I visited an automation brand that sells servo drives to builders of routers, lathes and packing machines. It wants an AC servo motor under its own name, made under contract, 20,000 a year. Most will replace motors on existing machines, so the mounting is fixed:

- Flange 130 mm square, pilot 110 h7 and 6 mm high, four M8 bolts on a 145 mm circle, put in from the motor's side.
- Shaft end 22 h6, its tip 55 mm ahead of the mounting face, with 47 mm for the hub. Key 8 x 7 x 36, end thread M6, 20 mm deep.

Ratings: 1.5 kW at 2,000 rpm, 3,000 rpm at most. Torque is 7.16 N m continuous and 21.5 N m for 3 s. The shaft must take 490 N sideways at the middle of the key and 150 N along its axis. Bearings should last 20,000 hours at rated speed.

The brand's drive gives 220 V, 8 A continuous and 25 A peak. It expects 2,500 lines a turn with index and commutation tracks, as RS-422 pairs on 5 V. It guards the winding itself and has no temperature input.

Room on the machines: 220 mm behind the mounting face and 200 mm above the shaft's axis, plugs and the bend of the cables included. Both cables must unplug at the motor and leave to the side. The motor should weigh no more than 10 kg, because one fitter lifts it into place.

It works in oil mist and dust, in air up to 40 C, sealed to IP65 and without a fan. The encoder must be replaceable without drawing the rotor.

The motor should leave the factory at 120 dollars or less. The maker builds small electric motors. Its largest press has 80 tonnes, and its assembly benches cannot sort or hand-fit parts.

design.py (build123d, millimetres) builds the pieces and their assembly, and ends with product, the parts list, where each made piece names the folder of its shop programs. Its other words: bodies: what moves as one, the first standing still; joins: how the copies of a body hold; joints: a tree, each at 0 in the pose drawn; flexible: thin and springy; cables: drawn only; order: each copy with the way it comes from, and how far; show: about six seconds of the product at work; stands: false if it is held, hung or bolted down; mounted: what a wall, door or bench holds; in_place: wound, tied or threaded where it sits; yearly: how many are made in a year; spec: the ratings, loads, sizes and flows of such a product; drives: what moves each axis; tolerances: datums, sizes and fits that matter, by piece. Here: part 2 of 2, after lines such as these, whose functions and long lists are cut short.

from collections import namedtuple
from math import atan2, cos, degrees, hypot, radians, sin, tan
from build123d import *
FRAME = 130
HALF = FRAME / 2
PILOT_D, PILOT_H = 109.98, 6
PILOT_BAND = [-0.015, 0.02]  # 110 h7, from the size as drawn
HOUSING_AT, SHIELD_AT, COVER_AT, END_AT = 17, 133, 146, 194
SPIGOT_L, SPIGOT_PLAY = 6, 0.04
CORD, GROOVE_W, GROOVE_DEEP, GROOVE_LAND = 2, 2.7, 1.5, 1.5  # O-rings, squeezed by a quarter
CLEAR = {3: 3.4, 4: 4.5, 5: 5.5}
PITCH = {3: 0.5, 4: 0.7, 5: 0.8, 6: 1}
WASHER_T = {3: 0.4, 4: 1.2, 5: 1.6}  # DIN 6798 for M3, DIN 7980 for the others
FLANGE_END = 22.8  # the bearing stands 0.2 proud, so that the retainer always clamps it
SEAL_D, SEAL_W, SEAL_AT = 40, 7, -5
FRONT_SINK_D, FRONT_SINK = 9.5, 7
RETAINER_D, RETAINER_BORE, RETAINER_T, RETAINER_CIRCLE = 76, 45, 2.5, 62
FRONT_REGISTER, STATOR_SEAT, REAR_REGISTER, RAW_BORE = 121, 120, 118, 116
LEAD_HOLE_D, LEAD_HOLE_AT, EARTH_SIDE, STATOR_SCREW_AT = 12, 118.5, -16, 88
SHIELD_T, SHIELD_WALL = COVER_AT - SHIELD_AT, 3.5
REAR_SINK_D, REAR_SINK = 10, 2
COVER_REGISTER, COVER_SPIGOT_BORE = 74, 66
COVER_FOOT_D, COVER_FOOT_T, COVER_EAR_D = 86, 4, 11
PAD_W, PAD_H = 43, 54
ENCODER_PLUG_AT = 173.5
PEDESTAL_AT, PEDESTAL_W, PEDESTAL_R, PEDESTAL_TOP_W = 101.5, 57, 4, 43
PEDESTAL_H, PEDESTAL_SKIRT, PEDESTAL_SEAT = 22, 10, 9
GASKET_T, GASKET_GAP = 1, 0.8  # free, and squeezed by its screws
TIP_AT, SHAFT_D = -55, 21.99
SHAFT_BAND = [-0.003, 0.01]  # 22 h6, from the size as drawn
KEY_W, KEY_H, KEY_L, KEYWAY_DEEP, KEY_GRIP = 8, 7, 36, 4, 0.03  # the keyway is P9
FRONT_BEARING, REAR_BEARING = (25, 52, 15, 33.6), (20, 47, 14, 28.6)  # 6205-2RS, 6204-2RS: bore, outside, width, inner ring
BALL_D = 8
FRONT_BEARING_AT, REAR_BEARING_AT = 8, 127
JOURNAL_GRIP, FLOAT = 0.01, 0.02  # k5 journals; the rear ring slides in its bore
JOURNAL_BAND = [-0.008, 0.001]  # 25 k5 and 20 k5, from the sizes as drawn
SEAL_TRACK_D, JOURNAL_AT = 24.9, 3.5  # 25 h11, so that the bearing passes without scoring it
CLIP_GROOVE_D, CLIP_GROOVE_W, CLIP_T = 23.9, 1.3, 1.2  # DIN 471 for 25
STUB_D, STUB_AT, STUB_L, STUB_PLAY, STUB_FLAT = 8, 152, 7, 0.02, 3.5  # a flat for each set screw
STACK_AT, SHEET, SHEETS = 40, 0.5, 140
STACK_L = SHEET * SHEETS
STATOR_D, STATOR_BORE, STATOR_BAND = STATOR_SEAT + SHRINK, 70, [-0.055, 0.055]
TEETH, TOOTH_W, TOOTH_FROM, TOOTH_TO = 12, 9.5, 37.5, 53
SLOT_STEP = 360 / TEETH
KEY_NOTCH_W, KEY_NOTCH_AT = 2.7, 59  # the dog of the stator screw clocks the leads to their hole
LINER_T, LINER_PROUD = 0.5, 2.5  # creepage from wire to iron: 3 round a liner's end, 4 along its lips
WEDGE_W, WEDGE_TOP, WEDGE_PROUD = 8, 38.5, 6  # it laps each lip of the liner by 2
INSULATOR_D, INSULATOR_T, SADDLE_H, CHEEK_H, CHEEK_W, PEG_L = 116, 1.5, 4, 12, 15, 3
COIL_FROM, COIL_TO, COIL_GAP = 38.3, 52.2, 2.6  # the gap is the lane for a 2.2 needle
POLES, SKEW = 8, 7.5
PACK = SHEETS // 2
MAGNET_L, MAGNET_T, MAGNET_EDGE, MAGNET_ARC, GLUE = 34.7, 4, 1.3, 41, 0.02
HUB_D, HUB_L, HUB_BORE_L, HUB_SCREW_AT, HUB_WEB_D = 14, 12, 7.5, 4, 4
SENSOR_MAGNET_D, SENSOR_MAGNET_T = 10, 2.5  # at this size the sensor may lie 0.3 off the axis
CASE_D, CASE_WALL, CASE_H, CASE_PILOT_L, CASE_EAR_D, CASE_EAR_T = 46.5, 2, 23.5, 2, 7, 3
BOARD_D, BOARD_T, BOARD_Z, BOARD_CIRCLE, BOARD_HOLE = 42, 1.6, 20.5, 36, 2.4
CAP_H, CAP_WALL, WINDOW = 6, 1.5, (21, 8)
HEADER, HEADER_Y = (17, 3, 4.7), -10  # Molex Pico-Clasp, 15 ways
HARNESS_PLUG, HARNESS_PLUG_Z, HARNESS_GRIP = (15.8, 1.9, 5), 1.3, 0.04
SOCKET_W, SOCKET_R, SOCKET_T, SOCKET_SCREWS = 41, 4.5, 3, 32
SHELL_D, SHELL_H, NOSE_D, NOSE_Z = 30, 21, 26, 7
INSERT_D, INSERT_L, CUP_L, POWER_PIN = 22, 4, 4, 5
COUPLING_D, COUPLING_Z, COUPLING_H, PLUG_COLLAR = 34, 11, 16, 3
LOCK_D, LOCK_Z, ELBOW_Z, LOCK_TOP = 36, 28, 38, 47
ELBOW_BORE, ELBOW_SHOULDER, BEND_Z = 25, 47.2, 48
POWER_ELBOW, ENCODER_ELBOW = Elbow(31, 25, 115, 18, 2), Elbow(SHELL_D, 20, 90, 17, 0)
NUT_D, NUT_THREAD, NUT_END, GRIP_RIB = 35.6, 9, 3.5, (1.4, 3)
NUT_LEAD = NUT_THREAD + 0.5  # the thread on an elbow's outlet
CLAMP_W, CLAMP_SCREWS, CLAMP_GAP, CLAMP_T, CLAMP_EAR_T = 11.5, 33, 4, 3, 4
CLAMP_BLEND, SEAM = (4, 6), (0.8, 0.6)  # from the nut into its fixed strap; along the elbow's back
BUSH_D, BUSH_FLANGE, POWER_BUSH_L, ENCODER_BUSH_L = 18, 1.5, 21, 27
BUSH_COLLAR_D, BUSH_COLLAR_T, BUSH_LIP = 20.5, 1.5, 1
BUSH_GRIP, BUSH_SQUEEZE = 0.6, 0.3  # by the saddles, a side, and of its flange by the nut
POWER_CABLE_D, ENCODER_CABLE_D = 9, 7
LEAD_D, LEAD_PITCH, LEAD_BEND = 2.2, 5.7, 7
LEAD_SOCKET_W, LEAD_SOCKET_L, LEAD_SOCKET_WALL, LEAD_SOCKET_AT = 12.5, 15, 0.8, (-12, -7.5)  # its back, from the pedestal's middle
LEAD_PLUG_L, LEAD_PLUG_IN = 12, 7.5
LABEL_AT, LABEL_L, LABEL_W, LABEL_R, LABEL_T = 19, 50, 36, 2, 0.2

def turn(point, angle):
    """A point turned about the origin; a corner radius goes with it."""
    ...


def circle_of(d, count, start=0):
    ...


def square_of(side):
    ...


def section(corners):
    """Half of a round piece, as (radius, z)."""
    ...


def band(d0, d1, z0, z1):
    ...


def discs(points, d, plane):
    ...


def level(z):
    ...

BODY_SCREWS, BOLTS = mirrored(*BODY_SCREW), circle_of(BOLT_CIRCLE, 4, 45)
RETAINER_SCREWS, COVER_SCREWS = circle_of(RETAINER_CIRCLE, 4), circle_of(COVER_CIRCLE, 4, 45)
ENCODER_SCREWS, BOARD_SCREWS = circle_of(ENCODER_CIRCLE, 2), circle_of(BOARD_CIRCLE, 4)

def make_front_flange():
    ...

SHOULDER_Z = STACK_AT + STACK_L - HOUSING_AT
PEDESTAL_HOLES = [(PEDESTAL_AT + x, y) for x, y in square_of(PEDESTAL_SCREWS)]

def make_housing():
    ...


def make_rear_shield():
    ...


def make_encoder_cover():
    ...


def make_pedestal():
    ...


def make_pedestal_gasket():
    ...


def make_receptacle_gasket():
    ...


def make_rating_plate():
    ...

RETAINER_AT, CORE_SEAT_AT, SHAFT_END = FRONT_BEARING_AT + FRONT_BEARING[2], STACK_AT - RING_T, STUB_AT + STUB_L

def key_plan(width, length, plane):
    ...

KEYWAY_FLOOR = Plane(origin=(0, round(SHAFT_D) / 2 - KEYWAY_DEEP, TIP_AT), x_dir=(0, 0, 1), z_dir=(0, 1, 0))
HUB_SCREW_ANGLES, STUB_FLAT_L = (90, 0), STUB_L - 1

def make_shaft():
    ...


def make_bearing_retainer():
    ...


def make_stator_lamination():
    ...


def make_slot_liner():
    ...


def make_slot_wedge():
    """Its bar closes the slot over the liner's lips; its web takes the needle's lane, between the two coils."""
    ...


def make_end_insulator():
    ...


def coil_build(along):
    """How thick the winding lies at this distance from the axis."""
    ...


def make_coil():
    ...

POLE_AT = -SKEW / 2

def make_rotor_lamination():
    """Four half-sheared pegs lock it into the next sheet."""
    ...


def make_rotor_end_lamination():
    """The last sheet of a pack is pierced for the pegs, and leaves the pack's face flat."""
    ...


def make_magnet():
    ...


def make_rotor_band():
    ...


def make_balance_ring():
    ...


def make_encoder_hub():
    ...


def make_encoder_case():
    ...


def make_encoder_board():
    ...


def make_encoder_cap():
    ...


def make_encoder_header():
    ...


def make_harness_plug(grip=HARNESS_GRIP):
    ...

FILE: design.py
# ================================================================ connectors, bought
POWER_PINS = [(POWER_PIN, -POWER_PIN), (-POWER_PIN, -POWER_PIN), (-POWER_PIN, POWER_PIN), (POWER_PIN, POWER_PIN)]  # earth, U, V, W
SIGNAL_PINS = circle_of(17, 10, 18) + circle_of(8, 5, 90)
PIN_L = 9


def receptacle(pins, pin_d):
    with BuildPart() as socket:
        with BuildSketch():
            RectangleRounded(SOCKET_W, SOCKET_W, SOCKET_R)
            with Locations(*square_of(SOCKET_SCREWS)):
                Circle(CLEAR[3] / 2, mode=Mode.SUBTRACT)
        extrude(amount=SOCKET_T)
        revolve(section([(0, -INSERT_L), (INSERT_D / 2, -INSERT_L), (INSERT_D / 2, 0), (SHELL_D / 2, 0), (SHELL_D / 2, SHELL_H - 0.6), (SHELL_D / 2 - 0.6, SHELL_H),
                         (NOSE_D / 2, SHELL_H), (NOSE_D / 2, NOSE_Z), (0, NOSE_Z)]), Axis.Z)
        extrude(discs(pins, pin_d, level(-INSERT_L - CUP_L)), amount=INSERT_L + CUP_L + NOSE_Z + PIN_L)
        with Locations((-NOSE_D / 2, 0, (NOSE_Z + SHELL_H) / 2)):
            Box(2, 2, SHELL_H - NOSE_Z)  # key
    return socket.part


def plug(pins, pin_d):
    nose, collar, top = NOSE_D / 2 - 0.1, SHELL_H - NOSE_Z, ELBOW_Z - NOSE_Z
    with BuildPart() as body:
        revolve(section([(0, 0), (nose - 0.5, 0), (nose, 0.5), (nose, collar), (SHELL_D / 2 - 0.8, collar), (SHELL_D / 2 - 0.8, collar + PLUG_COLLAR),
                         (NOSE_D / 2, collar + PLUG_COLLAR), (NOSE_D / 2, top), (INSERT_D / 2, top), (INSERT_D / 2, collar + PLUG_COLLAR), (0, collar + PLUG_COLLAR)]), Axis.Z)
        extrude(discs(pins, pin_d, Plane.XY), amount=PIN_L + 1, mode=Mode.SUBTRACT)
        extrude(discs(pins, pin_d, level(collar + PLUG_COLLAR)), amount=CUP_L)
        with Locations((-NOSE_D / 2, 0, collar / 2)):
            Box(2.4, 2.3, collar, mode=Mode.SUBTRACT)  # keyway
    return body.part


def make_power_receptacle():
    return receptacle(POWER_PINS, 3)


def make_encoder_receptacle():
    return receptacle(SIGNAL_PINS, 1.5)


def make_power_plug():
    return plug(POWER_PINS, 3)


def make_encoder_plug():
    return plug(SIGNAL_PINS, 1.5)


def grip_ribs(d, count, z):
    with BuildSketch(level(z)) as ribs:
        with PolarLocations(d / 2, count, 180 / count):
            RectangleRounded(*GRIP_RIB, 0.5)
    return ribs.sketch


def make_coupling_ring():
    r, lip = COUPLING_D / 2, SHELL_H + PLUG_COLLAR - COUPLING_Z
    with BuildPart() as ring:
        revolve(section([(SHELL_D / 2, 0), (r, 0, 0.6), (r, COUPLING_H, 1), (NOSE_D / 2 + 0.2, COUPLING_H), (NOSE_D / 2 + 0.2, lip), (SHELL_D / 2, lip)]), Axis.Z)
        extrude(grip_ribs(COUPLING_D, 8, COUPLING_H / 2), amount=COUPLING_H / 2 - 1.5)
    return ring.part


def make_elbow_ring():
    step, top, r = ELBOW_Z - LOCK_Z, LOCK_TOP - LOCK_Z, LOCK_D / 2
    with BuildPart() as ring:
        revolve(section([(NOSE_D / 2, 0), (r - 2, 0, 0.6), (r - 2, 3), (r - 0.8, 3, 0.5), (r - 0.8, step - 1, 0.5), (r - 1.6, step - 1), (r - 1.6, step + 1), (r, step + 1, 0.5), (r, top, 0.6),
                         (r - 1.8, top), (r - 1.8, top - 2), (SHELL_D / 2, top - 2), (SHELL_D / 2, step), (NOSE_D / 2, step)]), Axis.Z)
    return ring.part


def along_bend(shape, angle):
    """On an elbow's centre line, so far round its bend; z points along it."""
    return Pos(0, shape.radius, BEND_Z - ELBOW_Z) * Rot(-angle, 0, 0) * Pos(0, -shape.radius, 0)


def outlet(shape):
    return along_bend(shape, shape.angle) * Pos(0, 0, shape.run)


def elbow(shape):
    """A swept body, turned down to a thread at both ends."""
    rise = BEND_Z - ELBOW_Z
    with BuildPart() as shell:
        with BuildLine(Plane.YZ) as way:
            Line((0, 0), (0, rise))
            bend = CenterArc((shape.radius, rise), shape.radius, 180, -shape.angle)
            Line(bend @ 1, bend @ 1 + (bend % 1) * shape.run)
        with BuildSketch():
            Circle(shape.d / 2)
            # The seam of its two halves runs along its back
            with Locations((0, -shape.d / 2)):
                Rectangle(*SEAM)
            Circle(ELBOW_BORE / 2, mode=Mode.SUBTRACT)
        sweep(path=way.line)
        for end, length in ((Plane.XY, ELBOW_SHOULDER - ELBOW_Z), (Plane(outlet(shape)), -NUT_LEAD)):
            with BuildSketch(end):
                Circle(shape.d / 2 + 1)
                Circle(SHELL_D / 2, mode=Mode.SUBTRACT)
            extrude(amount=length, mode=Mode.SUBTRACT)
    return shell.part


def make_power_elbow():
    return elbow(POWER_ELBOW)


def make_encoder_elbow():
    return elbow(ENCODER_ELBOW)


def saddle(side, start):
    """Half of the cable clamp: a strap with two ears, one of them tapped."""
    across = Plane.XZ.offset(-side * CLAMP_GAP / 2)
    with BuildPart() as strap:
        with BuildSketch(level(start)):
            Circle(BUSH_D / 2 + CLAMP_T)
            split(bisect_by=across, keep=Keep.TOP if side < 0 else Keep.BOTTOM)
        extrude(amount=NUT_END + CLAMP_W - start)
        with BuildSketch(across):
            with Locations((0, NUT_END + CLAMP_W / 2 + 0.25)):
                SlotCenterToCenter(CLAMP_SCREWS, CLAMP_W - 0.5)
            for end in (1, -1):
                with Locations((end * CLAMP_SCREWS / 2, NUT_END + CLAMP_W / 2 + 0.25)):
                    Circle((4 if end == side else CLEAR[4]) / 2, mode=Mode.SUBTRACT)
        extrude(amount=-side * CLAMP_EAR_T)
        Hole(BUSH_D / 2 - BUSH_GRIP)
    return strap.part


def make_clamp_nut():
    r, strap = NUT_D / 2, BUSH_D / 2 + CLAMP_T
    with BuildPart() as blend:
        revolve(section([(strap - 1, NUT_END), (strap + CLAMP_BLEND[0], NUT_END), (strap - 1, NUT_END + CLAMP_BLEND[1])]), Axis.Z)
        split(bisect_by=Plane.XZ.offset(CLAMP_GAP / 2))
    with BuildPart() as nut:
        revolve(section([(SHELL_D / 2, -NUT_THREAD), (r, -NUT_THREAD, 0.6), (r, NUT_END, 1), (BUSH_D / 2 + 0.3, NUT_END), (BUSH_D / 2 + 0.3, BUSH_FLANGE), (SHELL_D / 2, BUSH_FLANGE)]), Axis.Z)
        extrude(grip_ribs(NUT_D, 8, 0.8 - NUT_THREAD), amount=NUT_THREAD + NUT_END - 2)
        add(saddle(-1, NUT_END))
        add(blend.part)
    return nut.part


def make_clamp_saddle():
    return saddle(1, NUT_END + 0.5)


def cable_bush(cable_d, length):
    r, out = BUSH_D / 2, NUT_END + CLAMP_W + 3
    with BuildPart() as bush:
        revolve(section([(cable_d / 2, -BUSH_SQUEEZE), (SHELL_D / 2 - 1, -BUSH_SQUEEZE), (SHELL_D / 2 - 1, BUSH_FLANGE), (r, BUSH_FLANGE), (r, out), (r - 2, out),
                         (r - 2.3, length), (cable_d / 2, length)]), Axis.Z)
        # A collar behind the clamp, and a lip at the end
        revolve(band(BUSH_D - 5, BUSH_COLLAR_D, out, out + BUSH_COLLAR_T), Axis.Z)
        revolve(band(BUSH_D - 6, BUSH_D - 4 + BUSH_LIP, length - BUSH_LIP, length), Axis.Z)
    return bush.part


def make_power_bush():
    return cable_bush(POWER_CABLE_D, POWER_BUSH_L)


def make_encoder_bush():
    return cable_bush(ENCODER_CABLE_D, ENCODER_BUSH_L)


LEAD_BUSH_FLANGE, LUG_T, LUG_L, LUG_BARREL = 1.5, 0.8, 13, 4


def make_lead_bush():
    r, wall = LEAD_HOLE_D / 2, HALF - REAR_REGISTER / 2 + 0.4
    with BuildPart() as bush:
        revolve(section([(r - 1.2, -wall - 1, 0.4), (r - 0.3, -wall - 1), (r + 0.6, -wall), (r + 0.1, -wall), (r + 0.1, 0), (r + 1.5, 0), (r + 1.5, LEAD_BUSH_FLANGE, 0.6),
                         (r - 1.2, LEAD_BUSH_FLANGE, 0.8)]), Axis.Z)
    return bush.part


def make_lead_plug():
    w = LEAD_SOCKET_W - 2 * LEAD_SOCKET_WALL
    with BuildPart() as plug:
        with BuildSketch() as plan:
            Rectangle(w, w)
            chamfer(plan.vertices().group_by(Axis.Y)[0], 1.2)  # key
        extrude(amount=LEAD_PLUG_L)
        with Locations((0, w / 2, (LEAD_PLUG_IN + LEAD_PLUG_L) / 2)):
            Box(3, 2 * LEAD_SOCKET_WALL, LEAD_PLUG_L - LEAD_PLUG_IN)  # the latch's thumb pad
    return plug.part


def make_lead_socket():
    with BuildPart() as socket:
        Box(LEAD_SOCKET_W, LEAD_SOCKET_W, LEAD_SOCKET_L, align=(Align.CENTER, Align.CENTER, Align.MIN))
        with Locations((0, 0, LEAD_SOCKET_L - LEAD_PLUG_IN)):
            add(make_lead_plug(), mode=Mode.SUBTRACT)
        chamfer(socket.faces().sort_by(Axis.Z)[-1].inner_wires()[0].edges(), 0.4)
    return socket.part


def make_earth_lug():
    with BuildPart() as lug:
        with BuildSketch():
            Circle(4)
            Rectangle(LUG_L - 1, LUG_BARREL - 1, align=(Align.MAX, Align.CENTER))
            Circle(4.3 / 2, mode=Mode.SUBTRACT)
        extrude(amount=LUG_T)
        with BuildSketch(Plane.YZ.offset(-LUG_L)):
            with Locations((0, LUG_BARREL / 2 + 0.1)):
                Circle(LUG_BARREL / 2)
                Circle(LUG_BARREL / 2 - LUG_T, mode=Mode.SUBTRACT)
        extrude(amount=6)
    return lug.part


# ================================================================ standard parts
def inner_ring(bore, outside, width, ring):
    with BuildPart() as part:
        revolve(section([(bore / 2, 0, 1), (ring / 2, 0), (ring / 2, width), (bore / 2, width, 1)]), Axis.Z)
        with Locations((0, 0, width / 2)):
            Torus((bore + outside) / 4, BALL_D / 2 + 0.03, mode=Mode.SUBTRACT)
    return part.part


def outer_ring(bore, outside, width, ring):
    """With its balls and both seals."""
    seal, race = ring / 2 + 0.3, (bore + outside - ring) / 2
    with BuildPart() as part:
        revolve(section([(seal, 0.4), (race, 0.4), (race, 0), (outside / 2, 0, 1), (outside / 2, width, 1), (race, width), (race, width - 0.4), (seal, width - 0.4),
                         (seal, width - 1.4), (race, width - 1.4), (race, 1.4), (seal, 1.4)]), Axis.Z)
        with Locations((0, 0, width / 2)):
            Torus((bore + outside) / 4, BALL_D / 2)  # the row of balls
    return part.part


def make_circlip():
    with BuildPart() as clip:
        with BuildSketch():
            with Locations((0, -0.6)):
                Circle(CLIP_GROOVE_D / 2 + 2.4)
            with Locations((2.7, 14), (-2.7, 14)):
                Circle(2.2)
                Circle(1, mode=Mode.SUBTRACT)
            Circle(CLIP_GROOVE_D / 2, mode=Mode.SUBTRACT)
            with Locations((0, 14)):
                Rectangle(1.4, 8, mode=Mode.SUBTRACT)
        extrude(amount=CLIP_T)
    return clip.part


WAVE_ROOM = COVER_AT - SHIELD_WALL - REAR_BEARING_AT - REAR_BEARING[2]


def make_wave_washer():
    strip, press = 0.5, 0.15  # its three waves are 3.5 high when free, and press with about 90 N; they stand this far into bearing and shield

    def rim(d, z):
        points = [(*turn((d / 2, 0), a), z + (WAVE_ROOM - strip) / 2 + ((WAVE_ROOM - strip) / 2 + press) * cos(radians(3 * a))) for a in range(0, 360, 10)]
        return Edge.make_spline(points, periodic=True)

    rims = [rim(39, 0), rim(46, 0), rim(46, strip), rim(39, strip)]
    with BuildPart() as washer:
        add(Solid(Shell([Face.make_surface_from_curves(rims[k - 1], rims[k]) for k in range(4)])).fix())
    return washer.part


def make_lip_seal():
    lip, r = SEAL_TRACK_D / 2, SEAL_D / 2 + 0.1  # its rubber case is made oversize
    with BuildPart() as seal:
        revolve(section([(r, 0), (r, SEAL_W - 0.6), (r - 0.6, SEAL_W), (lip + 0.6, SEAL_W), (lip + 1, 3.5), (lip - 0.2, 2), (lip + 1, 0.8), (lip + 2.6, 0.8),
                         (lip + 2.6, SEAL_W - 1.8), (r - 1.8, SEAL_W - 1.8), (r - 1.8, 0)]), Axis.Z)
    return seal.part


def o_ring(register):
    with BuildPart() as ring:
        Torus(register / 2 - GROOVE_DEEP + CORD / 2, CORD / 2)
    return ring.part


def make_key():
    with BuildPart() as key:
        extrude(key_plan(KEY_W, KEY_L, Plane.XY), amount=KEY_H)
        chamfer(key.edges().group_by(Axis.Z)[-1], 0.3)
        with Locations((KEY_L / 2, 0)):
            Hole(3 / 2)  # M3, to jack it out
    return key.part


def make_sensor_magnet():
    with BuildPart() as magnet:
        extrude(discs([(0, 0)], SENSOR_MAGNET_D, Plane.XY), amount=SENSOR_MAGNET_T)
        chamfer(magnet.edges().filter_by(GeomType.CIRCLE), 0.15)
    return magnet.part


def shank(d, length):
    return [(0, -length), (0.38 * d, -length), (d / 2, 0.12 * d - length), (d / 2, 0)]


def cap_screw(d, length):
    head, key = {3: (5.5, 2.5), 4: (7, 3), 5: (8.5, 4)}[d]
    with BuildPart() as screw:
        revolve(section([*shank(d, length), (head / 2, 0), (head / 2, 0.9 * d), (head / 2 - 0.08 * d, d), (0, d)]), Axis.Z)
        with BuildSketch(level(d)):
            RegularPolygon(key / 2, 6, major_radius=False)
        extrude(amount=-0.55 * d, mode=Mode.SUBTRACT)
    return screw.part


def pan_screw(d, length, head, high):
    with BuildPart() as screw:
        revolve(section([*shank(d, length), (head / 2, 0), (head / 2, high, 0.55 * high), (0, high)]), Axis.Z)
        with BuildSketch(level(high)):
            for angle in (0, 90):
                Rectangle(0.55 * head, 0.2 * d, rotation=angle)
        extrude(amount=-0.6 * high, mode=Mode.SUBTRACT)
    return screw.part


def headless_screw(profile, key):
    with BuildPart() as screw:
        revolve(section([*profile, (0, 0)]), Axis.Z)
        with BuildSketch():
            RegularPolygon(key / 2, 6, major_radius=False)
        extrude(amount=-0.8 * key, mode=Mode.SUBTRACT)
    return screw.part


def make_set_screw():
    return headless_screw(shank(3, 3), 1.5)


STATOR_SCREW_L, DOG_D, DOG_L = HALF - KEY_NOTCH_AT, 2.5, 1.25  # ISO 4028 M4


def make_stator_screw():
    return headless_screw([(0, -STATOR_SCREW_L), (DOG_D / 2, -STATOR_SCREW_L), (DOG_D / 2, DOG_L - STATOR_SCREW_L), *shank(4, STATOR_SCREW_L - DOG_L)[1:]], 2)


def spring_washer(d, outside):
    with BuildPart() as washer:
        revolve(band(d + 0.1, outside, 0, WASHER_T[d]), Axis.Z, revolution_arc=352)
    return washer.part


def make_toothed_washer():
    """As pressed flat."""
    with BuildPart() as washer:
        with BuildSketch():
            Circle(6 / 2)
            Circle(3.2 / 2, mode=Mode.SUBTRACT)
            with PolarLocations(6 / 2, 9):
                Rectangle(1.4, 0.3, mode=Mode.SUBTRACT)
        extrude(amount=WASHER_T[3])
    return washer.part


# ================================================================ places
def station(at, angle=0):
    """On the motor's axis, z to the rear."""
    return Plane(origin=(at, 0, HALF), x_dir=(0, 1, 0), z_dir=(1, 0, 0)).location * Rot(0, 0, angle)


FORWARD = Rot(0, 180, 0)
PEDESTAL_Z, BOARD_AT = FRAME + GASKET_GAP, COVER_AT + BOARD_Z
# Plugs and their rings stand upright and centred on their receptacles, as their threads hold them; the elbows point across the axis.
POWER = Pos(PEDESTAL_AT, 0, PEDESTAL_Z + PEDESTAL_H + GASKET_GAP)
SIGNAL = Pos(ENCODER_PLUG_AT, 0, HALF + PAD_H + GASKET_GAP)
ELBOWS = [place * Pos(0, 0, ELBOW_Z) * Rot(0, 0, -shape.swing) for place, shape in ((POWER, POWER_ELBOW), (SIGNAL, ENCODER_ELBOW))]
# The power clamp's ears stand upright, the encoder clamp's lie level
CLAMPS = [ELBOWS[0] * outlet(POWER_ELBOW) * Rot(0, 0, 90), ELBOWS[1] * outlet(ENCODER_ELBOW) * Rot(0, 0, 180)]
CLAMP_SCREW_PLACES = [Pos(-side * CLAMP_SCREWS / 2, side * (CLAMP_GAP / 2 + CLAMP_EAR_T), NUT_END + CLAMP_W / 2 + 0.25) * Rot(-90 * side, 0, 0) for side in (1, -1)]
O_RING_AT = GROOVE_LAND + GROOVE_W / 2
PACKS = [station(STACK_AT), station(STACK_AT + STACK_L) * FORWARD]
LEAD_SOCKET = Pos(PEDESTAL_AT + LEAD_SOCKET_AT[0], LEAD_SOCKET_AT[1], FRAME + LEAD_SOCKET_W / 2) * Rot(-90, 0, 0) * Rot(0, 0, 180)
PEDESTAL_SEATS = [Pos(*p, PEDESTAL_Z + PEDESTAL_SEAT) for p in PEDESTAL_HOLES]
POWER_SEATS, SIGNAL_SEATS = ([place * Pos(*p, SOCKET_T) for p in square_of(SOCKET_SCREWS)] for place in (POWER, SIGNAL))
ON_WASHER = Pos(0, 0, WASHER_T[3])

if __name__ == "__main__":
    stator_lamination, rotor_lamination, rotor_end_lamination = make_stator_lamination(), make_rotor_lamination(), make_rotor_end_lamination()
    slot_liner, slot_wedge, end_insulator, coil = make_slot_liner(), make_slot_wedge(), make_end_insulator(), make_coil()
    magnet, balance_ring, toothed_washer = make_magnet(), make_balance_ring(), make_toothed_washer()
    body_screw, body_washer = cap_screw(5, 20), spring_washer(5, 8.8)
    m4_screw, pedestal_screw, receptacle_screw = cap_screw(4, 10), cap_screw(3, 16), cap_screw(3, 10)
    encoder_screw, board_screw, clamp_screw = pan_screw(3, 8, 5.6, 2.4), pan_screw(2.2, 13, 4.2, 1.8), pan_screw(4, 20, 8, 3.1)
    set_screw, lock_washer, receptacle_gasket = make_set_screw(), spring_washer(4, 7), make_receptacle_gasket()
    coupling_ring, elbow_ring = make_coupling_ring(), make_elbow_ring()
    clamp_nut, clamp_saddle = make_clamp_nut(), make_clamp_saddle()
    body_seats = [station(FRONT_SINK) * Pos(*p) * FORWARD for p in BODY_SCREWS] + [station(COVER_AT - REAR_SINK) * Pos(*p) for p in BODY_SCREWS]
    earth = Pos(LEAD_HOLE_AT, EARTH_SIDE, FRAME)
    assembly = Compound(children=[
        station(HOUSING_AT) * make_housing(),  # Housing-1
        station(0) * make_front_flange(),  # Front flange-1
        station(SHIELD_AT) * make_rear_shield(),  # Rear shield-1
        station(COVER_AT) * make_encoder_cover(),  # Encoder cover-1
        Pos(PEDESTAL_AT, 0, PEDESTAL_Z) * make_pedestal(),  # Pedestal-1
        Pos(PEDESTAL_AT, 0, FRAME) * make_pedestal_gasket(),  # Pedestal gasket-1
        Pos(LABEL_AT + LABEL_L / 2, -HALF, HALF) * Rot(90, 0, 0) * make_rating_plate(),  # Rating plate-1
        *[station(STACK_AT + k * SHEET) * stator_lamination for k in range(SHEETS)],  # Stator lamination
        *[station(STACK_AT - LINER_PROUD, SLOT_STEP * (k + 0.5)) * slot_liner for k in range(TEETH)],  # Slot liner
        *[station(STACK_AT - WEDGE_PROUD, SLOT_STEP * (k + 0.5)) * slot_wedge for k in range(TEETH)],  # Slot wedge
        station(STACK_AT) * FORWARD * end_insulator,  # End insulator-1
        station(STACK_AT + STACK_L) * end_insulator,  # End insulator-2
        *[station(STACK_AT + STACK_L / 2, SLOT_STEP * k) * coil for k in range(TEETH)],  # Coil
        station(0) * make_shaft(),  # Shaft-1
        station(0) * KEYWAY_FLOOR.location * make_key(),  # Key-1
        *[pack * Pos(0, 0, k * SHEET) * rotor_lamination for pack in PACKS for k in range(PACK - 1)],  # Rotor lamination
        *[pack * Pos(0, 0, (PACK - 1) * SHEET) * rotor_end_lamination for pack in PACKS],  # Rotor end lamination
        *[station(STACK_AT + (half + 0.5) * STACK_L / 2 - MAGNET_L / 2, POLE_AT + half * SKEW + 360 * k / POLES) * magnet for half in (0, 1) for k in range(POLES)],  # Magnet
        station(STACK_AT) * make_rotor_band(),  # Rotor band-1
        *[station(at) * balance_ring for at in (CORE_SEAT_AT, STACK_AT + STACK_L)],  # Balance ring
        station(FRONT_BEARING_AT) * inner_ring(*FRONT_BEARING),  # Front bearing inner ring-1
        station(FRONT_BEARING_AT) * outer_ring(*FRONT_BEARING),  # Front bearing outer ring-1
        station(REAR_BEARING_AT) * inner_ring(*REAR_BEARING),  # Rear bearing inner ring-1
        station(REAR_BEARING_AT) * outer_ring(*REAR_BEARING),  # Rear bearing outer ring-1
        station(FRONT_BEARING_AT - CLIP_T) * make_circlip(),  # Circlip-1
        station(RETAINER_AT) * make_bearing_retainer(),  # Bearing retainer-1
        station(REAR_BEARING_AT + REAR_BEARING[2]) * make_wave_washer(),  # Wave washer-1
        station(SEAL_AT) * make_lip_seal(),  # Lip seal-1
        station(FLANGE_END - O_RING_AT) * o_ring(FRONT_REGISTER),  # Flange O-ring-1
        station(SHIELD_AT - SPIGOT_L + O_RING_AT) * o_ring(REAR_REGISTER),  # Shield O-ring-1
        station(COVER_AT + SPIGOT_L - O_RING_AT) * o_ring(COVER_REGISTER),  # Cover O-ring-1
        *[seat * body_washer for seat in body_seats],  # Body washer
        *[seat * Pos(0, 0, WASHER_T[5]) * body_screw for seat in body_seats],  # Body screw
        *[station(RETAINER_AT + RETAINER_T) * Pos(*p) * lock_washer for p in RETAINER_SCREWS],  # Retainer washer
        *[station(RETAINER_AT + RETAINER_T + WASHER_T[4]) * Pos(*p) * m4_screw for p in RETAINER_SCREWS],  # Retainer screw
        *[station(COVER_AT + COVER_FOOT_T) * Pos(*p) * m4_screw for p in COVER_SCREWS],  # Cover screw
        *[seat * toothed_washer for seat in (*PEDESTAL_SEATS, *POWER_SEATS)],  # Toothed washer
        *[seat * ON_WASHER * pedestal_screw for seat in PEDESTAL_SEATS],  # Pedestal screw
        Pos(STATOR_SCREW_AT, 0, FRAME) * make_stator_screw(),  # Stator screw-1
        Pos(LEAD_HOLE_AT, 0, FRAME) * make_lead_bush(),  # Lead bush-1
        LEAD_SOCKET * make_lead_socket(),  # Lead socket-1
        LEAD_SOCKET * Pos(0, 0, LEAD_SOCKET_L - LEAD_PLUG_IN) * make_lead_plug(),  # Lead plug-1
        earth * make_earth_lug(),  # Earth lug-1
        earth * Pos(0, 0, LUG_T) * lock_washer,  # Earth washer-1
        earth * Pos(0, 0, LUG_T + WASHER_T[4]) * m4_screw,  # Earth screw-1
        station(STUB_AT) * make_encoder_hub(),  # Encoder hub-1
        *[station(STUB_AT + HUB_SCREW_AT, a) * Pos(STUB_FLAT + 3, 0, 0) * Rot(0, 90, 0) * set_screw for a in HUB_SCREW_ANGLES],  # Set screw
        station(STUB_AT + HUB_L - SENSOR_MAGNET_T) * make_sensor_magnet(),  # Sensor magnet-1
        station(COVER_AT) * make_encoder_case(),  # Encoder case-1
        *[station(COVER_AT + CASE_EAR_T) * Pos(*p) * encoder_screw for p in ENCODER_SCREWS],  # Encoder screw
        station(BOARD_AT) * make_encoder_board(),  # Encoder board-1
        station(BOARD_AT + BOARD_T) * Pos(0, HEADER_Y) * make_encoder_header(),  # Encoder header-1
        station(BOARD_AT + BOARD_T + HARNESS_PLUG_Z) * Pos(0, HEADER_Y) * make_harness_plug(),  # Harness plug-1
        station(BOARD_AT + BOARD_T) * make_encoder_cap(),  # Encoder cap-1
        *[station(BOARD_AT + BOARD_T + CAP_H) * Pos(*p) * board_screw for p in BOARD_SCREWS],  # Board screw
        *[place * Pos(0, 0, -GASKET_GAP) * receptacle_gasket for place in (POWER, SIGNAL)],  # Receptacle gasket
        POWER * make_power_receptacle(),  # Power receptacle-1
        SIGNAL * make_encoder_receptacle(),  # Encoder receptacle-1
        *[seat * receptacle_screw for seat in (*[s * ON_WASHER for s in POWER_SEATS], *SIGNAL_SEATS)],  # Receptacle screw
        POWER * Pos(0, 0, NOSE_Z) * make_power_plug(),  # Power plug-1
        SIGNAL * Pos(0, 0, NOSE_Z) * make_encoder_plug(),  # Encoder plug-1
        *[place * Pos(0, 0, COUPLING_Z) * coupling_ring for place in (POWER, SIGNAL)],  # Coupling ring
        *[place * Pos(0, 0, LOCK_Z) * elbow_ring for place in (POWER, SIGNAL)],  # Elbow ring
        ELBOWS[0] * make_power_elbow(),  # Power elbow-1
        ELBOWS[1] * make_encoder_elbow(),  # Encoder elbow-1
        CLAMPS[0] * make_power_bush(),  # Power bush-1
        CLAMPS[1] * make_encoder_bush(),  # Encoder bush-1
        *[place * clamp_nut for place in CLAMPS],  # Clamp nut
        *[place * clamp_saddle for place in CLAMPS],  # Clamp saddle
        *[place * seat * clamp_screw for place in CLAMPS for seat in CLAMP_SCREW_PLACES],  # Clamp screw
    ])


# ================================================================ the product
def copies(name, count, first=1):
    return [f"{name}-{k}" for k in range(first, first + count)]


def put(names, way, travel):
    return {"put": [names] if isinstance(names, str) else names, "from": way, "travel": travel}


def thread(male, d, pitch, start, end):
    return {"male": male, "d": d, "pitch": pitch, "from": list(start), "to": list(end)}


def along_z(male, d, pitch, z0, z1):
    return thread(male, d, pitch, (0, 0, z0), (0, 0, z1))


def ear_thread(side):
    x, z = side * CLAMP_SCREWS / 2, NUT_END + CLAMP_W / 2 + 0.25
    return thread(False, 4, PITCH[4], (x, side * CLAMP_GAP / 2, z), (x, side * (CLAMP_GAP / 2 + CLAMP_EAR_T), z))


def elbow_threads(shape):
    start, end = ([round(v, 3) for v in (outlet(shape) * Pos(0, 0, z)).position] for z in (-NUT_LEAD, 0))
    return [along_z(True, SHELL_D, 1, 0, ELBOW_SHOULDER - ELBOW_Z), thread(True, SHELL_D, 1, start, end)]


def cable(d, finish, points):
    """points: a place and the way that the cable runs there."""
    return {"d": d, "finish": finish, "through": [["frame", [round(v, 2) for v in at], [round(v, 3) for v in way]] for at, way in points]}


def round_stator(radius, angle, at):
    y, z = turn((radius, 0), angle)
    return (at, y, HALF + z)


def tangent(angle, out=0.0):
    return (0, *turn((out, 1), angle))


def coil_end(tooth, side, at):
    """Where a coil's wire starts (-1) or ends (1), beside the outer cheek."""
    angle = tooth * SLOT_STEP + side * TAIL_ANGLE
    return round_stator(COIL_TO / cos(radians(TAIL_ANGLE)), angle, at), tangent(angle, 1.2 * side)


def lane(start, end, at):
    """Round the back of the insulator's cheeks."""
    steps = int((end - start) / 15) + 1
    return [(round_stator(LANE_R, a, at), tangent(a)) for a in (start + (end - start) * k / steps for k in range(steps + 1))]


def jumper(tooth, at):
    """A sleeved link from the end of one coil to the start of its phase's next."""
    return cable(SLEEVE_D, "white plastic", [coil_end(tooth, 1, at), *lane(tooth * SLOT_STEP + LANE_ANGLE, (tooth + 3) * SLOT_STEP - LANE_ANGLE, at), coil_end(tooth + 3, -1, at)])


def star_tail(tooth, at):
    """From the end of a phase's last coil to the star point: the end of the third phase's last coil, where the three are welded and sleeved."""
    last = STAR_TOOTH * SLOT_STEP
    star = round_stator(COIL_TO / cos(radians(STAR_ANGLE)), last + STAR_ANGLE, (LANES[0] + LANES[1]) / 2), tangent(last + STAR_ANGLE, -2.5)
    return cable(SLEEVE_D, "white plastic", [coil_end(tooth, 1, at), *lane(tooth * SLOT_STEP + LANE_ANGLE, last + STAR_ANGLE / 2, at), star])


FRONT, REAR, UP, DOWN, AWAY = [-1, 0, 0], [1, 0, 0], [0, 0, 1], [0, 0, -1], [0, 1, 0]

STACK_END = STACK_AT + STACK_L
SLEEVE_D, LANE_R, LANES = 1.6, TOOTH_TO + 3.2, [STACK_END + SADDLE_H + 2 * phase for phase in range(3)]  # one for each phase
TAIL_ANGLE, LANE_ANGLE, STAR_ANGLE, STAR_TOOTH = 11, 21, 12, TEETH + 1


LEAD_ROWS = [(LEAD_SOCKET_W + side * LEAD_PITCH) / 2 for side in (-1, 1)]
LEAD_COLUMNS = [LEAD_SOCKET_AT[0] + side * LEAD_PITCH / 2 for side in (1, -1)]
LEAD_STEP, CUP_H = LEAD_D + 0.1, POWER.position.Z - INSERT_L - CUP_L - FRAME


def in_pedestal(x, y, z):
    return (PEDESTAL_AT + x, y, FRAME + z)


def into_socket(row, column):
    """A quarter turn into the back of the lead socket."""
    x, y, z, r = LEAD_COLUMNS[column], LEAD_SOCKET_AT[1], LEAD_ROWS[row], LEAD_BEND + column * 3
    return [(in_pedestal(x + r, y - r, z), FRONT), (in_pedestal(x, y, z), AWAY)]


def phase_lead(tooth, row, column, rise, finish):
    """From the start of a phase's first coil over the cheeks and through the lead bush to the lead socket. rise: where it passes the other leads in the pedestal."""
    side, over = 3 - tooth, STACK_END + CHEEK_H + 2.5
    along = COIL_FROM + 1.5 + 6 * abs(side)
    start = round_stator(along, tooth * SLOT_STEP + 6 * side, STACK_END + SADDLE_H + coil_build(along))
    return cable(LEAD_D, finish, [(start, (0.8, -side, 0.7 - 0.3 * abs(side))), ((over, 7.5 * side, HALF + TOOTH_TO - 3), (-0.05, -1.1 * side, 1)),
                                  ((LEAD_HOLE_AT + 2.7, 2.35 * side, FRAME - 7), (-0.6, -0.2 * side, 1)), ((LEAD_HOLE_AT - 2, 2.35 * side, FRAME + 1.5), (-0.9, -0.4, 1)),
                                  (in_pedestal(*rise), (-1, -1 - 0.2 * (1 - row), 0.1 * row)), *into_socket(row, column)])


def pigtail(pin, row, column, finish):
    """From the lead plug to a solder cup, by a loop that lets the pedestal lift 40 off the housing."""
    x, y, z, r = LEAD_COLUMNS[column], LEAD_SOCKET_AT[1] + LEAD_SOCKET_L - LEAD_PLUG_IN + LEAD_PLUG_L, LEAD_ROWS[row], LEAD_BEND + column * LEAD_STEP
    (cup_x, cup_y), high, turn_x = POWER_PINS[pin], CUP_H - LEAD_BEND + 0.2, POWER_PIN + LEAD_BEND
    back = cup_y if cup_x > 0 else 0.4 * cup_y
    points = [((x, y, z), AWAY), ((x + r, y + r, z), REAR), ((turn_x - 1, y + r, z + row * (high - z)), REAR),
              ((turn_x + r + 1 - row, (y + r + back) / 2, z + (0.35 + 0.65 * row) * (high - z)), (0, -1, 0.3 - 0.3 * row)), ((turn_x, back, high), FRONT)]
    if cup_x < 0:
        points.append(((cup_x + LEAD_BEND, back, high), (-1, 0.06 * cup_y, 0)))
    return cable(LEAD_D, finish, [(in_pedestal(*at), way) for at, way in (*points, ((cup_x, cup_y, CUP_H), UP))])


def harness():
    """From the board to the receptacle's solder cups, by a loop that lets the cover come off."""
    at, r = END_AT - 7.5, COVER_SPIGOT_BORE / 2 - 8
    return cable(4, "grey plastic", [((BOARD_AT + BOARD_T + HARNESS_PLUG_Z + HARNESS_PLUG[2], 0, HALF + HEADER_Y), REAR),
                                     ((at, r / 2, HALF + HEADER_Y), AWAY), *[(round_stator(r, a, at), tangent(a)) for a in (10, 45)],
                                     ((ENCODER_PLUG_AT, 0, SIGNAL.position.Z - INSERT_L - CUP_L), UP)])


def outer_cable(d, place, shape, bush_l, tail):
    """From the plug's solder cups through elbow and bush, and on. tail: places from the bush's end, each with the way that the cable runs there."""
    inside = [Pos(0, 0, SHELL_H + PLUG_COLLAR + CUP_L - ELBOW_Z), *[along_bend(shape, shape.angle * k / 2) for k in range(3)], outlet(shape) * Pos(0, 0, bush_l)]
    points = [(Plane(place * at).origin, Plane(place * at).z_dir) for at in inside]
    return cable(d, "black rubber", [*points, *[(points[-1][0] + at, way) for at, way in tail]])


def plug_steps(n, name):
    clamp = Plane(CLAMPS[n - 1])
    out, across, back = ([round(v, 5) for v in way] for way in (clamp.z_dir, clamp.y_dir, -clamp.y_dir))
    return [put(f"{name} plug-1", UP, 30), put(f"Coupling ring-{n}", UP, 40), put(f"Elbow ring-{n}", UP, 20), put(f"{name} elbow-1", UP, 20), put(f"{name} bush-1", out, 10),
            put(f"Clamp nut-{n}", out, 45), put(f"Clamp saddle-{n}", across, 15), put(f"Clamp screw-{2 * n - 1}", across, 24), put(f"Clamp screw-{2 * n}", back, 24)]


STATOR_SHEETS = copies("Stator lamination", SHEETS)
PACK_SHEETS = [[f"Rotor end lamination-{n + 1}", *copies("Rotor lamination", PACK - 1, 1 + n * (PACK - 1))[::-1]] for n in (0, 1)]  # each from the rotor's middle outward
ROTOR_SHEETS = [*PACK_SHEETS[0], *PACK_SHEETS[1]]
LINERS, WEDGES, COILS, MAGNETS = copies("Slot liner", TEETH), copies("Slot wedge", TEETH), copies("Coil", TEETH), copies("Magnet", 2 * POLES)
BLACK, SHELL = "#1b1d22 paint", {"finish": "#15161a paint", "material": "aluminium A380"}
RECEPTACLE_THREAD = [along_z(True, SHELL_D, 1.5, COUPLING_Z - 3, SHELL_H)]
PLUG_THREAD = [along_z(True, NOSE_D, 1, LOCK_Z - NOSE_Z - 1, ELBOW_Z - NOSE_Z)]
RATED_TORQUE, PEAK_TORQUE = 7.16, 21.5  # N m
CORE_STEEL = "electrical steel M400-50A"

product = {
    "name": "AC servo motor, 130 mm flange, 1.5 kW",
    "yearly": 20000,
    "pieces": {
        "Housing": {"folder": "housing", "material": "aluminium 6063-T6", "finish": BLACK},
        "Front flange": {"folder": "front_flange", "material": "aluminium A380", "finish": BLACK},
        "Rear shield": {"folder": "rear_shield", "material": "aluminium A380", "finish": BLACK},
        "Encoder cover": {"folder": "encoder_cover", "material": "aluminium A380", "finish": BLACK},
        "Pedestal": {"folder": "pedestal", "material": "aluminium A380", "finish": BLACK},
        "Pedestal gasket": {"folder": "pedestal_gasket", "material": "rubber NBR", "finish": "black rubber"},
        "Receptacle gasket": {"folder": "receptacle_gasket", "material": "rubber NBR", "finish": "black rubber"},
        "Rating plate": {"folder": "rating_plate", "material": "PET", "finish": "#a9b0b4 plastic"},
        "Shaft": {"folder": "shaft", "material": "steel C45", "finish": "steel"},
        # All sheets are punched from fully annealed strip that comes with a C5 insulating coat on both faces, the class for welded stacks
        "Stator lamination": {"folder": "stator_lamination", "material": CORE_STEEL, "finish": "steel"},
        "Rotor lamination": {"folder": "rotor_lamination", "material": CORE_STEEL, "finish": "steel"},
        "Rotor end lamination": {"folder": "rotor_end_lamination", "material": CORE_STEEL, "finish": "steel"},
        "Slot liner": {"folder": "slot_liner", "material": "PPSU", "finish": "#e3c98f plastic"},  # good for 180 C
        "Slot wedge": {"folder": "slot_wedge", "material": "PPS-GF40", "finish": "#b49a6e plastic"},
        "End insulator": {"folder": "end_insulator", "material": "PA6-GF30 V0", "finish": "black plastic"},
        "Balance ring": {"folder": "balance_ring", "material": "aluminium 5052-H32", "finish": "aluminium"},
        "Bearing retainer": {"folder": "bearing_retainer", "material": "structural steel S355", "finish": "zinc steel"},
        "Encoder hub": {"folder": "encoder_hub", "material": "brass C360", "finish": "brass"},
        "Encoder case": {"folder": "encoder_case", "material": "PBT-GF30", "finish": "dark grey plastic"},
        "Encoder cap": {"folder": "encoder_cap", "material": "PBT-GF30", "finish": "dark grey plastic"},
        "Encoder board": {"folder": "encoder_board", "material": "FR4", "finish": "green plastic"},
        # A coil is drawn as the solid that its turns fill
        "Coil": {"bought": "enamelled copper winding wire 1.25 mm class F, 32 turns on a stator tooth", "material": "copper", "finish": "copper", "grams": 67},
        "Magnet": {"bought": "NdFeB N38SH rotor arc magnet, crowned, R30 x 4 x 34.7, nickel plated", "material": "steel", "finish": "nickel", "grams": 18},
        "Rotor band": {"bought": "resin-impregnated glass banding tape 0.3 mm", "material": "glass fibre", "finish": "#c9c3a0 plastic", "grams": 8},
        "Key": {"bought": "parallel key DIN 6885 8x7x36, one round end, with jacking hole", "material": "steel C45", "finish": "steel", "grams": 15},
        "Front bearing inner ring": {"bought": "BEARING 6205"},
        "Front bearing outer ring": {"bought": "BEARING 6205"},
        "Rear bearing inner ring": {"bought": "BEARING 6204"},
        "Rear bearing outer ring": {"bought": "BEARING 6204"},
        "Circlip": {"bought": "circlip DIN 471 25x1.2", "material": "spring steel", "finish": "blackened steel", "grams": 2, "flexible": True},
        "Wave washer": {"bought": "wave spring washer for a 47 mm bearing bore, 46 x 39 x 0.5, free height 3.5", "material": "spring steel", "finish": "blackened steel", "grams": 1.2, "flexible": True},
        "Lip seal": {"bought": "radial shaft lip seal 25x40x7 NBR", "material": "rubber NBR", "finish": "black rubber", "grams": 8},
        "Flange O-ring": {"bought": "ORING 118x2"},
        "Shield O-ring": {"bought": "ORING 115x2"},
        "Cover O-ring": {"bought": "ORING 71x2"},
        "Body screw": {"bought": "ISO4762 M5x20"},
        "Body washer": {"bought": "spring lock washer DIN 7980 M5", "material": "spring steel", "finish": "zinc steel", "grams": 0.4},
        "Retainer screw": {"bought": "ISO4762 M4x10"},
        "Retainer washer": {"bought": "spring lock washer DIN 7980 M4", "material": "spring steel", "finish": "zinc steel", "grams": 0.2},
        "Cover screw": {"bought": "ISO4762 M4x10"},
        "Pedestal screw": {"bought": "ISO4762 M3x16"},
        "Receptacle screw": {"bought": "ISO4762 M3x10"},
        "Stator screw": {"bought": "dog-point set screw ISO 4028 M4x6", "material": "steel", "finish": "blackened steel", "grams": 0.4,
                         "threads": [along_z(True, 4, PITCH[4], DOG_L - STATOR_SCREW_L, 0)]},
        "Earth screw": {"bought": "ISO4762 M4x10"},
        "Earth washer": {"bought": "spring lock washer DIN 7980 M4", "material": "spring steel", "finish": "zinc steel", "grams": 0.2},
        "Earth lug": {"bought": "crimp ring terminal M4 for 1.5 mm2, tinned", "material": "copper", "finish": "tin", "grams": 0.8},
        "Toothed washer": {"bought": "serrated lock washer DIN 6798 A M3, captive on its screw", "material": "spring steel", "finish": "zinc steel", "grams": 0.06},
        # Each is one solid with its crimp contacts
        "Lead socket": {"bought": "keyed wire connector 2 x 2, 5.7 pitch, 26 A 600 V, 150 C: socket housing", "material": "PPS-GF40", "finish": "#efe9d8 plastic", "grams": 3},
        "Lead plug": {"bought": "keyed wire connector 2 x 2, 5.7 pitch, 26 A 600 V, 150 C: latching plug", "material": "PPS-GF40", "finish": "white plastic", "grams": 2.5},
        "Lead bush": {"bought": "rubber lead-through grommet for a 12 mm hole", "material": "rubber NBR", "finish": "black rubber", "grams": 0.6},
        "Set screw": {"bought": "ISO4026 M3x3"},
        "Sensor magnet": {"bought": "MAGNET 10x2.5"},  # magnetised across its diameter
        "Encoder screw": {"bought": "ISO7045 M3x8"},
        "Board screw": {"bought": "TAPPING 2.2x13"},
        "Encoder header": {"bought": "Molex Pico-Clasp header 501331-1507, 15 ways, 1 A, 105 C", "material": "PA6", "finish": "#efe9d8 plastic", "grams": 0.4},
        "Harness plug": {"bought": "Molex Pico-Clasp plug 501330-1500, 15 ways, keyed, latching, 105 C", "material": "PBT-GF30", "finish": "white plastic", "grams": 0.2},
        # Receptacles and plugs are each one solid, with their insulators, plated brass contacts and own seals
        "Power receptacle": {"bought": "circular connector shell 28, square-flange receptacle, 4 pins, earth pin bonded to the shell, 25 A 500 V", **SHELL, "grams": 38, "threads": RECEPTACLE_THREAD},
        "Encoder receptacle": {"bought": "circular connector shell 28, square-flange receptacle, 15 pins, 5 A", **SHELL, "grams": 36, "threads": RECEPTACLE_THREAD},
        "Power plug": {"bought": "circular connector shell 28, plug, 4 sockets, 25 A 500 V", **SHELL, "grams": 28, "threads": PLUG_THREAD},
        "Encoder plug": {"bought": "circular connector shell 28, plug, 15 sockets, 5 A", **SHELL, "grams": 27, "threads": PLUG_THREAD},
        "Coupling ring": {"bought": "circular connector shell 28, coupling ring", **SHELL, "grams": 11, "threads": [along_z(False, SHELL_D, 1.5, 0, SHELL_H - COUPLING_Z + 2)]},
        "Elbow ring": {"bought": "circular connector shell 28, back shell ring", **SHELL, "grams": 17,
                       "threads": [along_z(False, NOSE_D, 1, 0, ELBOW_Z - LOCK_Z), along_z(False, SHELL_D, 1, ELBOW_Z - LOCK_Z, LOCK_TOP - LOCK_Z - 2)]},
        "Power elbow": {"bought": "circular connector shell 28, long-sweep elbow back shell", **SHELL, "grams": 54, "threads": elbow_threads(POWER_ELBOW)},
        "Encoder elbow": {"bought": "circular connector shell 28, 90 degree back shell", **SHELL, "grams": 34, "threads": elbow_threads(ENCODER_ELBOW)},
        "Clamp nut": {"bought": "circular connector shell 28, cable clamp nut", **SHELL, "grams": 18, "threads": [along_z(False, SHELL_D, 1, -NUT_THREAD, BUSH_FLANGE), ear_thread(-1)]},
        "Clamp saddle": {"bought": "circular connector shell 28, cable clamp saddle", "material": "aluminium A380", "finish": "#3a3c40 paint", "grams": 4, "threads": [ear_thread(1)]},
        "Clamp screw": {"bought": "ISO7045 M4x20"},
        "Power bush": {"bought": "rubber cable grommet bush for a 9 mm cable", "material": "rubber CR", "finish": "black rubber", "grams": 6},
        "Encoder bush": {"bought": "rubber cable grommet bush for a 7 mm cable", "material": "rubber CR", "finish": "black rubber", "grams": 7},
    },
    "bodies": {
        "frame": ["Housing-1"],
        "rotor": ["Shaft-1", "Key-1", *ROTOR_SHEETS, *MAGNETS, "Rotor band-1", *copies("Balance ring", 2), "Front bearing inner ring-1", "Rear bearing inner ring-1",
                  "Circlip-1", "Encoder hub-1", *copies("Set screw", 2), "Sensor magnet-1"],
    },
    "joins": [
        *[[a, b, "weld"] for a, b in zip(STATOR_SHEETS, STATOR_SHEETS[1:])],  # three laser seams in the notches
        *[[sheet, "Housing-1", "press"] for sheet in STATOR_SHEETS],  # the housing is heated to 180 C, goes on with 0.25 of play, and shrinks
        # The impregnating varnish bonds liners, insulators, coils and wedges to each other and to the whole stack
        *[[liner, STATOR_SHEETS[0], "glue"] for liner in LINERS],
        ["End insulator-1", STATOR_SHEETS[0], "glue"], ["End insulator-2", STATOR_SHEETS[-1], "glue"],
        *[[wedge, liner, "glue"] for wedge, liner in zip(WEDGES, LINERS)],
        *[[one, "End insulator-2", "tie"] for one in COILS],  # each is wound round its tooth and both insulators
        *[[a, b, "press"] for pack in PACK_SHEETS for a, b in zip(pack, pack[1:])],  # interlocked in the die
        *[[one, "Shaft-1", "press"] for one in (*ROTOR_SHEETS, *copies("Balance ring", 2), "Key-1", "Front bearing inner ring-1", "Rear bearing inner ring-1")],  # sheets and balance rings on a knurl; the key by its flanks only
        # Each magnet is glued to every sheet under it, and the band's resin is cured on all sixteen
        *[[one, PACK_SHEETS[k // POLES][PACK // 2], "glue"] for k, one in enumerate(MAGNETS)],
        ["Rotor band-1", "Magnet-1", "glue"],
        ["Sensor magnet-1", "Encoder hub-1", "glue"],
        ["Lip seal-1", "Front flange-1", "press"],
        ["Lead bush-1", "Housing-1", "press"],
        ["Lead socket-1", "Housing-1", "glue"],  # bedded against vibration in neutral-curing (alkoxy) silicone, which leaves the copper lug beside it whole
        ["Lead plug-1", "Lead socket-1", "press"],  # it is pushed in by hand and held by its latch
        ["Rating plate-1", "Housing-1", "glue"],
        ["Encoder header-1", "Encoder board-1", "solder"],
        ["Harness plug-1", "Encoder header-1", "press"],  # it is pushed in by hand and held by its latch
        # Screws without a spring or toothed washer that go into metal are locked with thread locker, which is not listed
    ],
    "tolerances": {
        # The shrink fit alone carries the stator's torque and heat
        "Stator lamination": {"features": [{"at": [STATOR_D / 2, 0, SHEET / 2], "size": STATOR_BAND}]},
        "Housing": {"features": [{"at": [STATOR_SEAT / 2, 0, SHOULDER_Z - STACK_L / 2], "size": "H7"}]},
        # The faces that the driven machine fits, and the journals, on which the inner rings must not creep
        "Front flange": {"features": [{"at": [PILOT_D / 2, 0, -PILOT_H / 2], "size": PILOT_BAND}]},
        "Shaft": {"features": [{"at": [SHAFT_D / 2, 0, TIP_AT + KEY_L / 2], "size": SHAFT_BAND},
                               *[{"at": [(bore + JOURNAL_GRIP) / 2, 0, at + width / 2], "size": JOURNAL_BAND}
                                 for (bore, _, width, _), at in ((FRONT_BEARING, FRONT_BEARING_AT), (REAR_BEARING, REAR_BEARING_AT))]]},
    },
    "joints": [{"name": "shaft", "type": "hinge", "on": "frame", "moves": "rotor", "at": [0, 0, HALF], "axis": REAR}],
    # 128 turns a phase give 58 V at 1,000 rpm; with hot magnets 8 A give 7.6 N m, and 25 A, for 3 s, give 22.2 N m; 2,000 rpm rated, 3,000 at most
    # All twelve coils drive all sixteen magnets
    "drives": [{"joint": "shaft", "by": ["Coil-1", "Magnet-1"], "rated": RATED_TORQUE, "peak": PEAK_TORQUE, "speed": 18000, "brake": False}],
    # Supply, from a servo drive in a cabinet of its own, which also holds the breaker, the overload protection and the stop circuit:
    #   motor: three phases to 220 V, 8 A rated, 25 A peak; power cable 4 x 1.5 mm2 to pins 2, 3, 4 (U, V, W), on through the lead connector to four coils each, in star
    #   earth: pin 1, through the lead connector to the lug on the housing. The pin is bonded to the receptacle's shell, and so by bare threads to plug and elbow;
    #     eight toothed washers on bare seats bond the shell to the pedestal, and the pedestal to the housing, across both gaskets
    #   encoder: calibrated in the finished motor against a reference, through the cap's window; 5 V, 0.3 A at most, on pins 2 and 3 of the shielded 15-core cable and the harness (AWG 28, for 105 C); A, B, Z and U, V, W return as RS-422 pairs
    # Both outer cables run on to the drive, and are drawn cut short; each cable of several cores is drawn as one
    "cables": [
        outer_cable(POWER_CABLE_D, ELBOWS[0], POWER_ELBOW, POWER_BUSH_L, [((51, 4, -70), (0.85, -0.35, -0.4))]),
        outer_cable(ENCODER_CABLE_D, ELBOWS[1], ENCODER_ELBOW, ENCODER_BUSH_L, [((-20, 23, -14), (-1, 0.4, -0.75)), ((-35, 25, -27), (-1, 0, -1))]),
        phase_lead(4, 0, 0, (10, -9.5, 3), "red plastic"), phase_lead(3, 1, 1, (6, -12, 8.5), "yellow plastic"), phase_lead(2, 1, 0, (3, -6, 6), "blue plastic"),
        cable(LEAD_D, "green plastic", [((LEAD_HOLE_AT - LUG_L + 1, EARTH_SIDE, FRAME + LUG_BARREL / 2 + 0.1), FRONT), *into_socket(0, 1)]),
        pigtail(0, 0, 1, "green plastic"), pigtail(1, 0, 0, "red plastic"), pigtail(2, 1, 1, "yellow plastic"), pigtail(3, 1, 0, "blue plastic"),
        *[jumper(2 + phase + 3 * k, at) for phase, at in enumerate(LANES) for k in range(3)],
        star_tail(STAR_TOOTH - 2, LANES[0]), star_tail(STAR_TOOTH - 1, LANES[1]),
        harness(),
    ],
    "order": [
        *[{"group": f"pack {n + 1}", "steps": [{"put": pack[:1]}, *[put(sheet, way, 5) for sheet in pack[1:]]]} for n, (pack, way) in enumerate(zip(PACK_SHEETS, (FRONT, REAR)))],
        {"group": "stator", "steps": [
            {"put": STATOR_SHEETS[:1]}, *[put(sheet, REAR, 5) for sheet in STATOR_SHEETS[1:]],
            put(LINERS, REAR, 80), put("End insulator-1", FRONT, 20), put("End insulator-2", REAR, 20), {"put": COILS, "in_place": "wound"}, put(WEDGES, REAR, 90)]},
        {"group": "flange", "steps": [
            {"put": ["Front flange-1"]}, put(["Front bearing inner ring-1", "Front bearing outer ring-1"], REAR, 25), put("Bearing retainer-1", REAR, 10),
            put(copies("Retainer washer", 4), REAR, 10), put(copies("Retainer screw", 4), REAR, 20), put("Flange O-ring-1", REAR, 15)]},
        {"group": "rotor", "steps": [
            {"put": ["Shaft-1"]}, put("Balance ring-1", REAR, 130), put("@pack 1", REAR, 125), put("@pack 2", REAR, 90), put("Balance ring-2", REAR, 55),
            *[put(one, [0, *turn((1, 0), POLE_AT + SKEW * (k >= POLES) + 360 * k / POLES)], 10) for k, one in enumerate(MAGNETS)],
            {"put": ["Rotor band-1"], "in_place": "wound"},
            put(["Rear bearing inner ring-1", "Rear bearing outer ring-1"], REAR, 35),
            put("@flange", FRONT, 95), put("Circlip-1", FRONT, 70)]},  # a sleeve presses on the inner ring, through the seal's bore
        {"group": "shield", "steps": [{"put": ["Rear shield-1"]}, put("Wave washer-1", FRONT, 25), put("Shield O-ring-1", FRONT, 10), put("Cover O-ring-1", REAR, 10)]},
        {"group": "board", "steps": [{"put": ["Encoder board-1"]}, put("Encoder header-1", REAR, 10)]},
        # Both receptacles get their leads soldered on the bench; the plug at the leads' end then passes through gasket and seat
        {"group": "pedestal", "steps": [
            {"put": ["Pedestal-1"]}, put("Receptacle gasket-1", UP, 10), put("Power receptacle-1", UP, 15), put(copies("Toothed washer", 4, 5), UP, 25), put(copies("Receptacle screw", 4), UP, 30)]},
        {"group": "cover", "steps": [{"put": ["Encoder cover-1"]}, put("Receptacle gasket-2", UP, 10), put("Encoder receptacle-1", UP, 15), put(copies("Receptacle screw", 4, 5), UP, 30)]},
        {"put": ["Housing-1"]},
        put("@stator", FRONT, 115), put("Stator screw-1", UP, 10),
        put("Lead bush-1", UP, 15), put("Lead socket-1", UP, 15),  # while the rear is open, the crimped leads go through the bush and click into the socket
        put("@rotor", FRONT, 155), put(copies("Body washer", 4), FRONT, 15), put(copies("Body screw", 4), FRONT, 35),
        put("@shield", REAR, 35), put(copies("Body washer", 4, 5), REAR, 15), put(copies("Body screw", 4, 5), REAR, 35),
        put("Lip seal-1", FRONT, 65),  # over a sleeve that covers keyway and shoulder
        put("Earth lug-1", UP, 10), put("Earth washer-1", UP, 10), put("Earth screw-1", UP, 15),
        put("Pedestal gasket-1", UP, 15), put("Lead plug-1", AWAY, 9), put("@pedestal", UP, 40), put(copies("Toothed washer", 4), UP, 20), put(copies("Pedestal screw", 4), UP, 30),
        put("Encoder hub-1", REAR, 15), put("Sensor magnet-1", REAR, 10), put("Set screw-1", UP, 70), put("Set screw-2", AWAY, 70),
        put("Encoder case-1", REAR, 25), put(copies("Encoder screw", 2), REAR, 25),
        put("@board", REAR, 15), put("Encoder cap-1", REAR, 15), put(copies("Board screw", 4), REAR, 20), put("Harness plug-1", REAR, 15),
        put("@cover", REAR, 35), put(copies("Cover screw", 4), REAR, 55),
        put("Key-1", UP, 10), put("Rating plate-1", [0, -1, 0], 10),
        *plug_steps(1, "Power"), *plug_steps(2, "Encoder"),
    ],
    "show": [{"move": {"shaft": 90}, "seconds": 0.8}, {"move": {"shaft": 180}, "seconds": 0.8}, {"move": {"shaft": -90}, "seconds": 1.4},
             {"move": {"shaft": 1080}, "seconds": 3, "steady": True}],
    "stands": False, "mounted": ["Front flange-1"],  # at work it is bolted to a machine by its flange
    "spec": {
        "grams": 8700,
        "volts": 220, "watts": 1500, "ip": 65,  # the winding's volts and the output at the shaft; the encoder has its own 5 V from the drive
        "loads": [{"on": "Shaft-1", "newtons": 490, "way": DOWN, "at": [TIP_AT + KEY_L / 2, 0, HALF]}, {"on": "Shaft-1", "newtons": 150, "way": REAR, "at": [TIP_AT, 0, HALF]},
                  {"joint": "shaft", "newton_metres": PEAK_TORQUE}],
        "mates": [["Front flange-1", "PCD 145"], ["Shaft-1", "M6"]],
    },
}
